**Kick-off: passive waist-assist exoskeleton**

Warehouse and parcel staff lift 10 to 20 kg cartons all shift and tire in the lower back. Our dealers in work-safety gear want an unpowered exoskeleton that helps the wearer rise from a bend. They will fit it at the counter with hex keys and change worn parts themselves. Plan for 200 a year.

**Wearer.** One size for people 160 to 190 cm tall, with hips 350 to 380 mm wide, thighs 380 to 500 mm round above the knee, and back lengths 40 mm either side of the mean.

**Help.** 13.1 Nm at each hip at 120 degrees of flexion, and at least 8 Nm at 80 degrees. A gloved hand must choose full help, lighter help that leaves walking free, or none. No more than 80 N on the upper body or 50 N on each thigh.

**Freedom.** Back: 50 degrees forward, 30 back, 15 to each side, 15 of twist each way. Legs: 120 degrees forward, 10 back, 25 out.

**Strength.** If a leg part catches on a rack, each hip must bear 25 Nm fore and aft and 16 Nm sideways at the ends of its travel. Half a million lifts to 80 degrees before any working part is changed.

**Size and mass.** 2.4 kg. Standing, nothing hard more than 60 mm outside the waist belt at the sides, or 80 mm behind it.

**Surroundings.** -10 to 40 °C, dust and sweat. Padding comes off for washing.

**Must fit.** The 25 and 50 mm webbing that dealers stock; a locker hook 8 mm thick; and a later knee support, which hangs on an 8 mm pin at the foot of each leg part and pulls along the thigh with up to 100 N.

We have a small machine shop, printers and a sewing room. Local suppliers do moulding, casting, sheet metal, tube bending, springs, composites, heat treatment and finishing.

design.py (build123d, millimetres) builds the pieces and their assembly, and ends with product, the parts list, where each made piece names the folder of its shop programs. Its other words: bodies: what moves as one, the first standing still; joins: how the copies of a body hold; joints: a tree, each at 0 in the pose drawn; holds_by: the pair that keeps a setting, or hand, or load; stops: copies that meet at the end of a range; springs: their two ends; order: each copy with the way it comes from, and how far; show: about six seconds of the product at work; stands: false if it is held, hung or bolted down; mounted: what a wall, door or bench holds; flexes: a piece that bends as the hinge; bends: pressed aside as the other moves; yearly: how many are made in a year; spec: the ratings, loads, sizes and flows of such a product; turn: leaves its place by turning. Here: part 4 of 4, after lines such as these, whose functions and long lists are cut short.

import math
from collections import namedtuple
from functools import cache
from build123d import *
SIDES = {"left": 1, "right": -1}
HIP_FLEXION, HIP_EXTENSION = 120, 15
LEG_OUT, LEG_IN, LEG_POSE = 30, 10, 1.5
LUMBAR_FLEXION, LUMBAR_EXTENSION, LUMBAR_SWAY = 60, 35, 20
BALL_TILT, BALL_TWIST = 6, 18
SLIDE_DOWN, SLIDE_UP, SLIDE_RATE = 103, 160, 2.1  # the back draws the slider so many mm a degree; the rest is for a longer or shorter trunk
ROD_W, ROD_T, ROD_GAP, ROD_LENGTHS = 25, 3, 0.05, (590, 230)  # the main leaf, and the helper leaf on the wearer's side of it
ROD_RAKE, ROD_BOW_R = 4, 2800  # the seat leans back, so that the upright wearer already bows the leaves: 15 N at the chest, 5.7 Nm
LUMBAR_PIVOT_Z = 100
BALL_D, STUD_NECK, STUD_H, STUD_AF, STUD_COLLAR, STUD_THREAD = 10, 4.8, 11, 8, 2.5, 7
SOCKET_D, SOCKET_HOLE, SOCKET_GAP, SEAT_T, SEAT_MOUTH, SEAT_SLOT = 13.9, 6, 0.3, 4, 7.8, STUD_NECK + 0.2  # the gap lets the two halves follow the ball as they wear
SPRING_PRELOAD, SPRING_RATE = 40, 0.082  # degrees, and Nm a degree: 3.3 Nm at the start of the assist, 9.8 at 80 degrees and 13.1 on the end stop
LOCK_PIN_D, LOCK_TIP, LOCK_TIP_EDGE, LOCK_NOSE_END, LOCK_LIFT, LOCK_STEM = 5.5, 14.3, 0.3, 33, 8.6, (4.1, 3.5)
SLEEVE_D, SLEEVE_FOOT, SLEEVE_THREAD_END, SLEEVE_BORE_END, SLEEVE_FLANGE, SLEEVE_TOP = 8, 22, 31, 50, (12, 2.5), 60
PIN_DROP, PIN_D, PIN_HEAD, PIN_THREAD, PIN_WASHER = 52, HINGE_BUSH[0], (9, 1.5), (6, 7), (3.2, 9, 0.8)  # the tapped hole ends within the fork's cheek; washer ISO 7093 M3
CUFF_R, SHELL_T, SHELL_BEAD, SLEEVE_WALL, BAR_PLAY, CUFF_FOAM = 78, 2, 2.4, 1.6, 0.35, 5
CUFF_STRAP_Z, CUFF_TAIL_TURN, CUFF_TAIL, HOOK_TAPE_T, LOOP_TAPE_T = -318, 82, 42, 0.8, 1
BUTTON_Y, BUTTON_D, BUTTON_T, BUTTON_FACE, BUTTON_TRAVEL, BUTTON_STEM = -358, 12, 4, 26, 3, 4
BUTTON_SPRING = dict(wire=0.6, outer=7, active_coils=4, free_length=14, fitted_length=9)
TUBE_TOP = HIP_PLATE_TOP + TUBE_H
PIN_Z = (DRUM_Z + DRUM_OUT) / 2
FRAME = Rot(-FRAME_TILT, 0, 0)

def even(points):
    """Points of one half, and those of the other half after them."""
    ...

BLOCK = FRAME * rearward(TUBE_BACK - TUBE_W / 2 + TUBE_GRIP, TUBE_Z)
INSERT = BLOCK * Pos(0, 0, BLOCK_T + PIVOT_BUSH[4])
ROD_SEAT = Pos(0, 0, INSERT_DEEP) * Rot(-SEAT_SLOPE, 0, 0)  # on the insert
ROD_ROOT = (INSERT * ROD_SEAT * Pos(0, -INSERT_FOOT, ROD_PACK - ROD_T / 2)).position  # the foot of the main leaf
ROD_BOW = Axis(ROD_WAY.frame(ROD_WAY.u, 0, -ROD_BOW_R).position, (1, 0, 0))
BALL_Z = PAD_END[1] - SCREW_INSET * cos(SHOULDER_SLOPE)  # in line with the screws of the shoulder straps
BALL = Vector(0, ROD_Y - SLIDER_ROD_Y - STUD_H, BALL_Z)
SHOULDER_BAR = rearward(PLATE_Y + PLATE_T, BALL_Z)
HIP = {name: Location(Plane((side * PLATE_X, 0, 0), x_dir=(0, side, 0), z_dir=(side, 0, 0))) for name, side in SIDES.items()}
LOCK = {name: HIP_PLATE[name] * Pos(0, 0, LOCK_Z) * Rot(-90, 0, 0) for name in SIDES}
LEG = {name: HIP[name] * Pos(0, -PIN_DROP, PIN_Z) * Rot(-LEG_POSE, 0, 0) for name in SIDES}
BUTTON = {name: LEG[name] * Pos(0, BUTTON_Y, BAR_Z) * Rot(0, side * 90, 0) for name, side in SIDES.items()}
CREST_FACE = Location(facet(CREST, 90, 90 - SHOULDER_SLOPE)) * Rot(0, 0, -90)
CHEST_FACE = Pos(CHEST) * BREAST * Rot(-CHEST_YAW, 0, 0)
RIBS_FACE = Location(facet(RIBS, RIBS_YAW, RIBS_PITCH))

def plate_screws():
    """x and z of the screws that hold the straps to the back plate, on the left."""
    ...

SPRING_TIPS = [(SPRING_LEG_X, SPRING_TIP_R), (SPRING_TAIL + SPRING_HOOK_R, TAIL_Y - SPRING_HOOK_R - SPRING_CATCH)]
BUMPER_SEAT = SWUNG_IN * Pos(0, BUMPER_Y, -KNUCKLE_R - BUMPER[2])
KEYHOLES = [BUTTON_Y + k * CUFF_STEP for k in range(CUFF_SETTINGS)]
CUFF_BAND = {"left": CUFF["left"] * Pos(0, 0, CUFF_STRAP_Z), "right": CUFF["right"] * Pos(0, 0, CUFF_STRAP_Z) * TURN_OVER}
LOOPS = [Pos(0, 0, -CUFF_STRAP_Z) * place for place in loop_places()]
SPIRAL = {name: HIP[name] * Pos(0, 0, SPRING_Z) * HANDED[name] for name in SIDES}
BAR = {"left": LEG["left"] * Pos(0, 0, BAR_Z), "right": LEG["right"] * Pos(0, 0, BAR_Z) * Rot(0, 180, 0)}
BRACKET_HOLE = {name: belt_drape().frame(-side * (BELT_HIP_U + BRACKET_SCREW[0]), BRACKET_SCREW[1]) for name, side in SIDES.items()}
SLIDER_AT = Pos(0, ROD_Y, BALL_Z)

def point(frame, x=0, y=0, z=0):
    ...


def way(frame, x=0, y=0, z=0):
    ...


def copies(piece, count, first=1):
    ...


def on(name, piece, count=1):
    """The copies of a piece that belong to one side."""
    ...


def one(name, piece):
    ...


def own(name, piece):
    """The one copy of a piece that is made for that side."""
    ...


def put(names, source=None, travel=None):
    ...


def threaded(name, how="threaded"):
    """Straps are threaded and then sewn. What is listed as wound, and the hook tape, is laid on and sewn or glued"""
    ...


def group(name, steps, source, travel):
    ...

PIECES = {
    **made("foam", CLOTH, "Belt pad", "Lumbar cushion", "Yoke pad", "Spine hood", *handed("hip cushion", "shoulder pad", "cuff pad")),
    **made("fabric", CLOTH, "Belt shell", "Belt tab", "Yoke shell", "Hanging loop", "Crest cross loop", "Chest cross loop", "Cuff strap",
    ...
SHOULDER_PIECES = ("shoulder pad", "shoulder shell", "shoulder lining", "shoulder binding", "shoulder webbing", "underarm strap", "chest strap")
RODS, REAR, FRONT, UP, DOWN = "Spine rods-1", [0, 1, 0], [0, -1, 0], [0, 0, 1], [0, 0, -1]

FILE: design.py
def side_bodies(name):
    def these(*pieces):
        return [copy for piece, count in pieces for copy in on(name, piece, count)]

    return {
        f"{name} lock": these(("Lock pin", 1), ("Assist knob", 1)),
        f"{name} arbor": these(("Spring arbor", 1), ("Axle bush", 1), ("Lock disc", 1), ("Preload dowel", 1)),
        f"{name} drum": these(("Spring drum", 1), ("Drum cover", 1), ("Cover screw", 5), ("Drum bush", 1), ("Cover bush", 1), ("Hinge bush", 2), ("Spiral spring", 1)),
        f"{name} thigh": these(("Knuckle", 1), ("Hinge pin", 1), ("Hinge washer", 1), ("Hinge screw", 1), ("Stop block", 1), ("Bumper", 1), ("Stop screw", 2), ("Bar screw", 2), ("Thigh bar", 1), ("Bar plug", 1), ("Knee lug", 1), ("Lug screw", 2)),
        f"{name} cuff": [own(name, piece) for piece in ("thigh shell", "cuff pad", "cuff lining")] + these(("Cuff tape", 1), ("Cuff loop", 2), ("Cuff insert", 4), ("Loop screw", 4), ("Cuff strap", 1), ("Hook tape", 1), ("Loop tape", 1), ("Button spring", 1)),
        f"{name} button": these(("Cuff button", 1), ("Button collar", 1)),
    }


def side_joints(name):
    hip = {"type": "hinge", "at": point(HIP[name], z=PIN_Z), "axis": [-1, 0, 0]}
    return [
        # Once lifted, the knob turns all round; a third of a turn either way brings it over one of its other slots, into which it drops
        {"name": f"{name} assist knob", "type": "turn-slide", "on": "pelvis", "moves": f"{name} lock", "at": point(LOCK[name], z=TUBE_TOP), "axis": way(LOCK[name], z=1),
         "range": {"slide": [0, LOCK_LIFT], "turn": [-120, 120]}, "after": {f"{name} assist knob.slide": LOCK_LIFT}},
        # One hip axis as two hinges, of which one moves at a time. With the knob down the free one still gives the step backward, and in its middle slot 25 degrees forward too.
        {"name": f"{name} hip flexion free", **hip, "on": "pelvis", "moves": f"{name} arbor", "range": [-HIP_EXTENSION, HIP_FLEXION], "after": {f"{name} assist knob.slide": LOCK_LIFT}, "holds_by": "hand"},
        {"name": f"{name} hip flexion assisted", **hip, "on": f"{name} arbor", "moves": f"{name} drum", "range": [0, HIP_FLEXION]},
        {"name": f"{name} hip abduction", "type": "hinge", "on": f"{name} drum", "moves": f"{name} thigh", "at": point(LEG[name]), "axis": [0, -SIDES[name], 0], "range": [-LEG_IN - LEG_POSE, LEG_OUT - LEG_POSE], "holds_by": "load"},
        {"name": f"{name} cuff height", "type": "slide", "on": f"{name} thigh", "moves": f"{name} cuff", "at": point(BAR[name], y=KEYHOLES[-1]), "axis": way(LEG[name], y=1),
         "range": [0, KEYHOLES[-1] - KEYHOLES[0]], "after": {f"{name} cuff button": BUTTON_TRAVEL}, "holds_by": [one(name, "Button collar"), one(name, "Thigh bar")]},
        {"name": f"{name} cuff button", "type": "slide", "on": f"{name} cuff", "moves": f"{name} button", "at": point(BUTTON[name]), "axis": REAR, "range": [0, BUTTON_TRAVEL]},
    ]


def side_stops(name):
    return [{"joint": f"{name} {joint}", "at": value, "between": [one(name, a), b if b.endswith("-1") else one(name, b)]} for joint, value, a, b in (
        ("hip flexion free", -HIP_EXTENSION, "Lock disc", "Hip plate"), ("hip flexion free", HIP_FLEXION, "Lock disc", "Hip plate"),
        ("hip flexion assisted", 0, "Preload dowel", "Spring drum"), ("hip flexion assisted", HIP_FLEXION, "Preload dowel", "Spring drum"),
        ("hip abduction", -LEG_IN - LEG_POSE, "Bumper", "Spring drum"), ("hip abduction", LEG_OUT - LEG_POSE, "Knuckle", "Spring drum"),
        ("cuff height", 0, "Cuff button", "Thigh bar"), ("cuff height", KEYHOLES[-1] - KEYHOLES[0], "Cuff button", "Thigh bar"),
        ("cuff button", 0, "Button collar", "Thigh bar"), ("cuff button", BUTTON_TRAVEL, "Cuff button", own(name, "thigh shell")),
        ("assist knob.slide", 0, "Assist knob", "Lock sleeve"), ("assist knob.slide", LOCK_LIFT, "Lock pin", "Lock sleeve"))]


def side_springs(name):
    button_seat = BUTTON_T - BUTTON_FACE
    return [
        {"copy": one(name, "Spiral spring"), "from": [f"{name} arbor", point(SPIRAL[name], *SPRING_TIPS[0])], "to": [f"{name} drum", point(SPIRAL[name], *SPRING_TIPS[1])]},
        {"copy": one(name, "Lock spring"), "from": [f"{name} lock", point(LOCK[name], z=LOCK_NOSE_END)], "to": ["pelvis", point(LOCK[name], z=SLEEVE_BORE_END)]},
        {"copy": one(name, "Button spring"), "from": [f"{name} button", point(BUTTON[name], z=button_seat)], "to": [f"{name} cuff", point(BUTTON[name], z=button_seat + BUTTON_SPRING["fitted_length"])]},
    ]


def brushed_tail(name):
    """The loose tail of an underarm strap, and what pushes it aside when the wearer stoops."""
    hip = [one(name, piece) for piece in ("Hip plate", "Backing plate", "Lock disc", "Spring arbor", "Hip axle", "Axle bush", "Drum bush", "Preload dowel", "Bracket screw", "Bracket nut", "Spring drum", "Stop block", "Bumper", "Thrust washer",
                                          "Lock sleeve", "Lock pin", "Lock spring", "Assist knob", "Spiral spring", "Knuckle", "Tube strip", "Belt tab", "Cushion tape", "Cushion loop")]
    screws = [copy for piece, count in (("Hip screw", 4), ("Axle screw", 4), ("Tube screw", 2), ("Stop screw", 2)) for copy in on(name, piece, count)]
    belt = [f"Belt {layer}-1" for layer in ("binding", "shell", "stiffener", "pad", "lining")]
    return [[own(name, "underarm strap"), other] for other in (*belt, *(own(name, piece) for piece in ("belt bracket", "frame tube", "hip cushion", "hip cushion cover")), *hip, *screws)]


LOCKED_THREADS = [("Hip axle", "Hub screw"), ("Hip plate", "Lock sleeve"), ("Cuff button", "Button collar"), ("Bracket nut", "Bracket screw"), ("Hinge pin", "Hinge screw")]  # with medium thread locker


def cushion_tapes(name):
    return copies("Cushion tape", 4)[list(SIDES).index(name)::2]


def side_joins(name):
    def to(piece, others, how):
        return [[piece, other, how] for other in others]

    shell, webbing_ = own(name, "shoulder shell"), own(name, "shoulder webbing")
    half, (hip_tape, lumbar_tape) = {"left": "plug", "right": "socket"}[name], cushion_tapes(name)
    return [
        [one(name, "Spring arbor"), one(name, "Axle bush"), "press"], [one(name, "Lock pin"), one(name, "Assist knob"), "press"],
        *to(one(name, "Spring drum"), [one(name, "Drum bush"), *on(name, "Hinge bush", 2)], "press"),
        [own(name, "belt bracket"), one(name, "Bracket nut"), "press"],
        [one(name, "Drum cover"), one(name, "Cover bush"), "press"], [one(name, "Lock disc"), one(name, "Preload dowel"), "press"], [one(name, "Stop block"), one(name, "Bumper"), "glue"],
        *([one(name, a), one(name, b), "glue"] for a, b in LOCKED_THREADS), *to(one(name, "Knuckle"), on(name, "Bar screw", 2), "glue"),  # thread locker
        [own(name, "frame tube"), one(name, "Frame plug"), "glue"], *to(one(name, "Thigh bar"), [one(name, "Bar plug"), one(name, "Knuckle")], "glue"),  # epoxy
        *to(own(name, "thigh shell"), on(name, "Cuff insert", 4), "press"),  # the inserts are melted in
        *to(one(name, "Cuff tape"), [own(name, "thigh shell"), own(name, "cuff pad")], "glue"), [own(name, "cuff pad"), own(name, "cuff lining"), "glue"],
        [one(name, "Cuff strap"), on(name, "Cuff loop", 2)[1], "tie"],  # folded round the loop's bar and sewn to itself
        *to(one(name, "Cuff strap"), [one(name, "Hook tape"), one(name, "Loop tape")], "sew"), *to(own(name, "shoulder pad"), [shell, own(name, "shoulder lining")], "glue"),
        *to(shell, [own(name, "shoulder binding"), webbing_, one(name, "Crest cross loop"), one(name, "Chest cross loop"), "Yoke shell-1"], "sew"),
        *to(webbing_, [one(name, "Ladder lock"), "Yoke shell-1", *on(name, "Bar tack", 2)], "sew"), [own(name, "underarm strap"), "Yoke shell-1", "sew"],
        [own(name, "chest strap"), one(name, "Chest slider"), "sew"], [own(name, "belt strap"), f"Belt buckle {half}-1", "sew"],
        *to(one(name, "Belt tab"), [one(name, "Belt adjuster"), "Belt binding-1"], "sew"),  # the tab's stitches go on through shell and stiffener
        *to(hip_tape, [one(name, "Backing plate"), one(name, "Cushion loop")], "glue"), *to(lumbar_tape, ["Belt lining-1", one(name, "Lumbar cushion")], "glue"),
        *to(own(name, "hip cushion"), [one(name, "Cushion loop"), own(name, "hip cushion cover")], "glue"), [one(name, "Lumbar cushion"), one(name, "Lumbar cushion cover"), "glue"],
    ]


def hip_steps(name):
    """The spring unit is closed on the bench. Its disc is turned on by the preload, with a hook spanner in the cut-out, while the dowel is pressed in behind the horn.
    Then the unit is slid onto its axle, and screwed under the frame tube."""
    side, up = SIDES[name], way(LOCK[name], z=1)
    out, inward, down, hinge = [side, 0, 0], [-side, 0, 0], way(LOCK[name], z=-1), on(name, "Hinge bush", 2)
    cover = [put(one(name, "Drum cover")), put(one(name, "Cover bush"), out, 10)]
    unit = [put(one(name, "Spring drum")), put(hinge[0], way(HIP[name], x=1), 25), put(hinge[1], way(HIP[name], x=-1), 25), put(one(name, "Drum bush"), inward, 10),
            put(one(name, "Spring arbor"), out, 40), put(one(name, "Spiral spring"), out, 25), *group(f"{name} cover", cover, out, 15), put(on(name, "Cover screw", 5), out, 15),
            put(one(name, "Lock disc"), inward, 10), put(one(name, "Preload dowel"), inward, 15), put(one(name, "Axle bush"), inward, 15)]
    hip = [put(one(name, "Hip plate")), put(one(name, "Hip axle"), inward, 45), put(on(name, "Axle screw", 4), inward, 10), put(one(name, "Thrust washer"), out, 30),
           *group(f"{name} spring unit", unit, out, 45), put(one(name, "Hub cap"), out, 10), put(one(name, "Hub screw"), out, 15),            *group(f"{name} bracket", [put(own(name, "belt bracket")), put(one(name, "Bracket nut"), way(BRACKET_HOLE[name], z=1), 8)], inward, 10)]
    lock = [put(one(name, "Lock sleeve")), put(one(name, "Lock spring"), down, 30), put(one(name, "Lock pin"), down, 45), put(one(name, "Assist knob"), up, 12)]
    return [put(one(name, "Tube strip"), way(FRAME, y=-1), 55), *group(f"{name} hip", hip, down, 40), put(on(name, "Tube screw", 2), up, 35), *group(f"{name} lock", lock, up, 40)]


def leg_steps(name):
    out, inward, down = way(LEG[name], z=1), way(LEG[name], z=-1), way(LEG[name], y=-1)
    loops = [way(CUFF_BAND[name] * place, z=1) for place in LOOPS]
    inserts, screws = on(name, "Cuff insert", 4), on(name, "Loop screw", 4)
    cuff = [put(own(name, "thigh shell"))]
    for k, normal in enumerate(loops):
        cuff += [put(inserts[2 * k:2 * k + 2], normal, 8), put(on(name, "Cuff loop", 2)[k], normal, 10), put(screws[2 * k:2 * k + 2], normal, 10)]
    stop = [put(one(name, "Stop block")), put(one(name, "Bumper"), way(LEG[name] * BUMPER_SEAT, z=1), 8)]
    bar = [put(one(name, "Thigh bar")), put(one(name, "Bar plug"), way(LEG[name], y=1), 30)]
    leg = [put(one(name, "Knuckle")), *group(f"{name} bar", bar, inward, 20), *group(f"{name} stop", stop, inward, 15), put(on(name, "Stop screw", 2) + on(name, "Bar screw", 2), inward, 30),
           *group(f"{name} cuff", cuff, down, 210), put(one(name, "Button spring"), FRONT, 20), put(one(name, "Cuff button"), FRONT, 45), put(one(name, "Button collar"), REAR, 20),
           put(one(name, "Knee lug"), down, 30), put(on(name, "Lug screw", 2), out, 25),
           put(one(name, "Cuff tape"), inward, 10), put(own(name, "cuff pad"), down, 200), put(own(name, "cuff lining"), down, 200), threaded(one(name, "Cuff strap")), threaded(one(name, "Loop tape")), threaded(one(name, "Hook tape"))]
    return [*group(f"{name} leg", leg, down, 35), put(one(name, "Hinge pin"), FRONT, 45), put(one(name, "Hinge washer"), REAR, 10), put(one(name, "Hinge screw"), REAR, 15)]


def belt_steps():
    steps = [put("Belt stiffener-1"), put("Belt shell-1", UP, 100), put("Belt pad-1", UP, 100), put("Belt lining-1", UP, 100), threaded("Belt binding-1", "wound")]
    for name, side in SIDES.items():
        steps += [put(one(name, "Backing plate"), [-side, 0, 0], 20), threaded(one(name, "Belt tab")), threaded_on(one(name, "Belt adjuster"), one(name, "Belt tab")), threaded(own(name, "belt strap"))]
    return steps


def cushion_steps(name):
    (hip_tape, lumbar_tape), out, inward = cushion_tapes(name), [SIDES[name], 0, 0], [-SIDES[name], 0, 0]
    hip = [put(own(name, "hip cushion")), put(own(name, "hip cushion cover"), inward, 5), put(one(name, "Cushion loop"), out, 5)]
    lumbar = [put(one(name, "Lumbar cushion")), put(one(name, "Lumbar cushion cover"), FRONT, 5)]
    return [put(hip_tape, inward, 20), *group(f"{name} hip cushion", hip, inward, 20), put(lumbar_tape, FRONT, 20), *group(f"{name} lumbar cushion", lumbar, FRONT, 20)]


def threaded_on(hardware_, strap):
    return {"put": [hardware_], "along": strap}


def harness_steps():
    steps = [put("Yoke pad-1"), put("Yoke shell-1", REAR, 10), put("Yoke lining-1", FRONT, 10), threaded("Yoke binding-1", "wound"), put("Hanging loop-1", REAR, 20)]
    for name, side in SIDES.items():
        chest, ribs, crest = [[side * v[0], *v[1:]] for v in (way(face, z=1) for face in (CHEST_FACE, RIBS_FACE, CREST_FACE))]
        steps += [put(own(name, "shoulder pad"), crest, 60), *(threaded(own(name, piece), "wound") for piece in ("shoulder shell", "shoulder lining", "shoulder binding")),
                  put(one(name, "Chest slider"), chest, 15), put(one(name, "Ladder lock"), ribs, 15), threaded(own(name, "shoulder webbing")), *map(threaded, on(name, "Bar tack", 2)),
                  put(one(name, "Crest cross loop"), crest, 10), put(one(name, "Chest cross loop"), chest, 10), threaded(own(name, "underarm strap")), threaded(own(name, "chest strap"))]
    return steps + [threaded_on("Chest buckle socket-1", "Left chest strap-1"), threaded_on("Chest buckle plug-1", "Right chest strap-1")]


def frame_steps():
    block = [put("Frame block-1"), put("Pivot bush-1", BLOCK_OUT, 12), put("Pivot bush-2", BLOCK_IN, 12), put("Rod insert-1", BLOCK_OUT, 30), put("Hub cap-3", BLOCK_IN, 10), put("Hub screw-3", BLOCK_IN, 15)]
    tubes = [step for name, side in SIDES.items() for step in group(f"{name} tube", [put(own(name, "frame tube")), put(one(name, "Frame plug"), [-side, 0, 0], 55)], BLOCK_OUT, 20)]
    return [put("Lumbar plate-1"), put(copies("Lumbar insert", 4), FRONT, 10), put(copies("Lumbar insert", 2, 5) + copies("Frame nut", 4), BLOCK_OUT, 10), put(copies("Counter plate", 2), BLOCK_OUT, 10),
            put(copies("Counter screw", 2), BLOCK_OUT, 12), *tubes, *group("block", block, BLOCK_OUT, 30), put(copies("Frame bolt", 4), BLOCK_OUT, 35)]


def spine_steps():
    neck = STUD_H - STUD_COLLAR - SEAT_T - 0.1
    stud = [put("Ball stud-1"), {"put": ["Ball seat-1"], "path": [[0, neck, 0], [0, 0, -15]]}, put("Ball retainer-1", REAR, 45)]
    slider = [put("Spine slider-1"), put("Slider bush-2", DOWN, 10), put(copies("Slider felt", 2), UP, 15), put("Slider bush-1", UP, 10), *group("stud", stud, FRONT, 15)]
    cap = [put("Rod cap-2"), put("Cap insert-1", FRONT, 8), put("Cap buffer-2", DOWN, 8), put("Spine hood-1", UP, 20)]
    sleeve = {**put("Rod sleeve-1", DOWN, 10), "turn": {"at": point(Pos(ROD_ROOT + ROD_BOW.position)), "axis": [1, 0, 0], "angle": -round(math.degrees(ROD_LENGTHS[1] / ROD_BOW_R), 1)}}
    return [put(RODS), sleeve, put("Rod cap-1", UP, 340), put("Cap buffer-1", UP, 330), *group("slider", slider, UP, 230), *group("cap", cap, UP, 35), put("Cap screw-1", REAR, 35)]


def lift(hips, back):
    return {**{f"{name} hip flexion assisted": hips for name in SIDES}, "lumbar": back, "shoulder slide": SLIDE_RATE * back}


def each(joint, value):
    return {f"{name} {joint}": value for name in SIDES}


HIP_TORQUE = round(SPRING_RATE * (SPRING_PRELOAD + HIP_FLEXION), 1)  # Nm of one spiral spring, fully wound
SWING_STOP_TORQUE, SIDE_STOP_TORQUE = 25, 16  # Nm that the stops of a hip bear, fore and aft and sideways
THIGH_FORCE, CHEST_FORCE = round(1000 * HIP_TORQUE / (PIN_DROP - CUFF_STRAP_Z)), round(2000 * HIP_TORQUE / BALL_Z)
BLOCK_OUT, BLOCK_IN, SEAT_OUT = way(BLOCK, z=1), way(BLOCK, z=-1), way(INSERT * ROD_SEAT, z=1)
SPINE_PIVOT = point(Pos(0, ROD_ROOT.Y, LUMBAR_PIVOT_Z))
product = {
    "name": "Passive waist-assist exoskeleton",
    "yearly": 200,
    "pieces": PIECES,
    "bodies": {
        "pelvis": ["Lumbar plate-1"],
        "rocker": ["Rod insert-1", "Rod clamp-1", *copies("Clamp screw", 2), "Hub cap-3", "Hub screw-3"],
        "spine": [RODS, "Rod sleeve-1", *copies("Rod cap", 2), *copies("Cap buffer", 2), "Cap insert-1", "Cap screw-1", "Spine hood-1"],
        "slider": ["Spine slider-1", "Ball stud-1", *copies("Slider felt", 2), *copies("Slider bush", 2)],
        "harness": ["Back plate-1", "Shoulder bar-1", "Ball socket-1", "Ball seat-1", "Ball retainer-1", "Socket spring washer-1", "Yoke pad-1", "Yoke shell-1", "Yoke lining-1", "Yoke binding-1", "Hanging loop-1", "Chest buckle socket-1", "Chest buckle plug-1",
                    *copies("Socket screw", 3), *copies("Plate post", 4), *copies("Bar tack", 4), *(own(name, piece) for name in SIDES for piece in SHOULDER_PIECES),
                    *(copy for piece in ("Crest cross loop", "Chest cross loop", "Chest slider", "Ladder lock", "Shoulder screw", "Plate washer", "Plate screw") for copy in copies(piece, 2))],
        **side_bodies("left"), **side_bodies("right"),
    },
    "joins": [
        *side_joins("left"), *side_joins("right"),
        *(["Lumbar plate-1", insert, "press"] for insert in copies("Lumbar insert", 6)), ["Rod cap-2", "Cap insert-1", "press"],  # the inserts are melted in
        *(["Spine slider-1", bush, "press"] for bush in copies("Slider bush", 2)), *(["Frame block-1", bush, "press"] for bush in copies("Pivot bush", 2)),
        *(["Spine slider-1", felt, "glue"] for felt in copies("Slider felt", 2)), *([cap, buffer, "glue"] for cap, buffer in zip(copies("Rod cap", 2), copies("Cap buffer", 2))),
        ["Spine slider-1", "Ball stud-1", "glue"], ["Rod insert-1", "Hub screw-3", "glue"], *(["Ball retainer-1", socket_screw, "glue"] for socket_screw in copies("Socket screw", 3)),  # thread locker
        *([post, post_screw, "glue"] for post, post_screw in zip(copies("Plate post", 4), ["Shoulder screw-1", *copies("Plate screw", 2), "Shoulder screw-2"])),  # thread locker
        ["Rod cap-2", "Spine hood-1", "glue"], [RODS, "Rod cap-1", "glue"], [RODS, "Rod sleeve-1", "press"],  # the sleeve is shrunk on
        ["Belt pad-1", "Belt lining-1", "glue"], ["Yoke pad-1", "Yoke lining-1", "glue"],
        *(["Belt shell-1", layer, "sew"] for layer in ("Belt binding-1", "Belt stiffener-1")),  # the binding's seam takes in the pad too
        *(["Yoke shell-1", layer, "sew"] for layer in ("Yoke binding-1", "Hanging loop-1")), ["Yoke shell-1", "Yoke pad-1", "glue"], ["Left chest strap-1", "Chest buckle socket-1", "sew"],
    ],
    "joints": [
        {"name": "side bend", "type": "hinge", "on": "pelvis", "moves": "rocker", "at": point(INSERT), "axis": BLOCK_OUT, "range": [-LUMBAR_SWAY, LUMBAR_SWAY], "holds_by": "load"},
        {"name": "lumbar", "type": "hinge", "on": "rocker", "moves": "spine", "at": SPINE_PIVOT, "axis": [1, 0, 0], "flexes": RODS, "range": [-LUMBAR_EXTENSION, LUMBAR_FLEXION]},
        {"name": "shoulder slide", "type": "slide", "on": "spine", "moves": "slider", "at": point(SLIDER_AT), "axis": UP, "range": [-SLIDE_DOWN, SLIDE_UP], "holds_by": ["Slider felt-1", RODS]},
        {"name": "shoulder ball", "type": "ball", "on": "slider", "moves": "harness", "at": point(Pos(BALL)), "axis": UP, "range": {"tilt": [-BALL_TILT, BALL_TILT], "lean": [-BALL_TILT, BALL_TILT], "turn": [-BALL_TWIST, BALL_TWIST]}, "holds_by": ["Ball socket-1", "Ball stud-1"]},
        *side_joints("left"), *side_joints("right"),
    ],
    "stops": [{"joint": "shoulder slide", "at": -SLIDE_DOWN, "between": ["Slider bush-2", "Cap buffer-1"]}, {"joint": "shoulder slide", "at": SLIDE_UP, "between": ["Slider bush-1", "Cap buffer-2"]},
              *({"joint": "side bend", "at": side * LUMBAR_SWAY, "between": ["Rod insert-1", "Frame block-1"]} for side in (1, -1)), *side_stops("left"), *side_stops("right")],
    "bends": [*brushed_tail("left"), *brushed_tail("right")],
    "springs": [*side_springs("left"), *side_springs("right")],
    "order": [
        *frame_steps(), *hip_steps("left"), *hip_steps("right"),
        *group("belt", belt_steps(), UP, 110), put(copies("Lumbar screw", 4), FRONT, 25),
        *(step for name, side in SIDES.items() for step in (put(on(name, "Hip screw", 4), [-side, 0, 0], 25), put(one(name, "Bracket screw"), way(BRACKET_HOLE[name], z=-1), 20))),
        *cushion_steps("left"), *cushion_steps("right"), threaded_on("Belt buckle socket-1", "Right belt strap-1"), threaded_on("Belt buckle plug-1", "Left belt strap-1"),
        *leg_steps("left"), *leg_steps("right"),
        *group("spine", spine_steps(), SEAT_OUT, 20), put("Rod clamp-1", SEAT_OUT, 10), put(copies("Clamp screw", 2), SEAT_OUT, 25),
        put("Ball socket-1", FRONT, 30), put("Socket spring washer-1", FRONT, 10), put("Shoulder bar-1", FRONT, 15), put(copies("Socket screw", 3), FRONT, 20), put("Back plate-1", FRONT, 15),
        *group("harness", harness_steps(), FRONT, 30), put(copies("Plate post", 4), FRONT, 20), put(copies("Plate washer", 2), REAR, 10), put(copies("Shoulder screw", 2) + copies("Plate screw", 2), REAR, 12),
    ],

    "show": [
        {"move": lift(80, 40), "seconds": 1.4}, {"move": lift(0, 0), "seconds": 1.2},
        {"move": lift(0, -15), "seconds": 0.4},
        {"move": {"lumbar": 0, "shoulder slide": 0, "side bend": 15, "shoulder ball.turn": 12, **each("hip abduction", 18)}, "seconds": 0.8},
        {"move": {"side bend": 0, "shoulder ball.turn": 0, **each("hip abduction", 0)}, "seconds": 0.6},
        {"move": each("assist knob.slide", LOCK_LIFT), "seconds": 0.3},
        {"move": {"left hip flexion free": 60, "right hip flexion free": -12}, "seconds": 0.7}, {"move": {"left hip flexion free": -12, "right hip flexion free": 60}, "seconds": 0.8},
        {"move": each("hip flexion free", 0), "seconds": 0.5}, {"move": each("assist knob.slide", 0), "seconds": 0.3},
    ],
    "stands": False,
    "mounted": ["Belt pad-1"],  # it is worn, and the wearer's pelvis holds it
    "spec": {"grams": 2400, "loads": [
        *({"on": own(name, "thigh shell"), "newtons": THIGH_FORCE, "way": FRONT, "at": point(CUFF_BAND[name], x=CUFF_R)} for name in SIDES),
        *({"on": "Shoulder bar-1", "newtons": CHEST_FORCE / 2, "way": FRONT, "at": point(SHOULDER_BAR, x)} for x, _ in even(plate_screws()[:1])),
        *({"joint": f"{name} {joint}", "newton_metres": torque} for name in SIDES for joint, torque in (("hip flexion assisted", HIP_TORQUE), ("hip flexion free", SWING_STOP_TORQUE), ("hip abduction", SIDE_STOP_TORQUE))),
    ]},
}
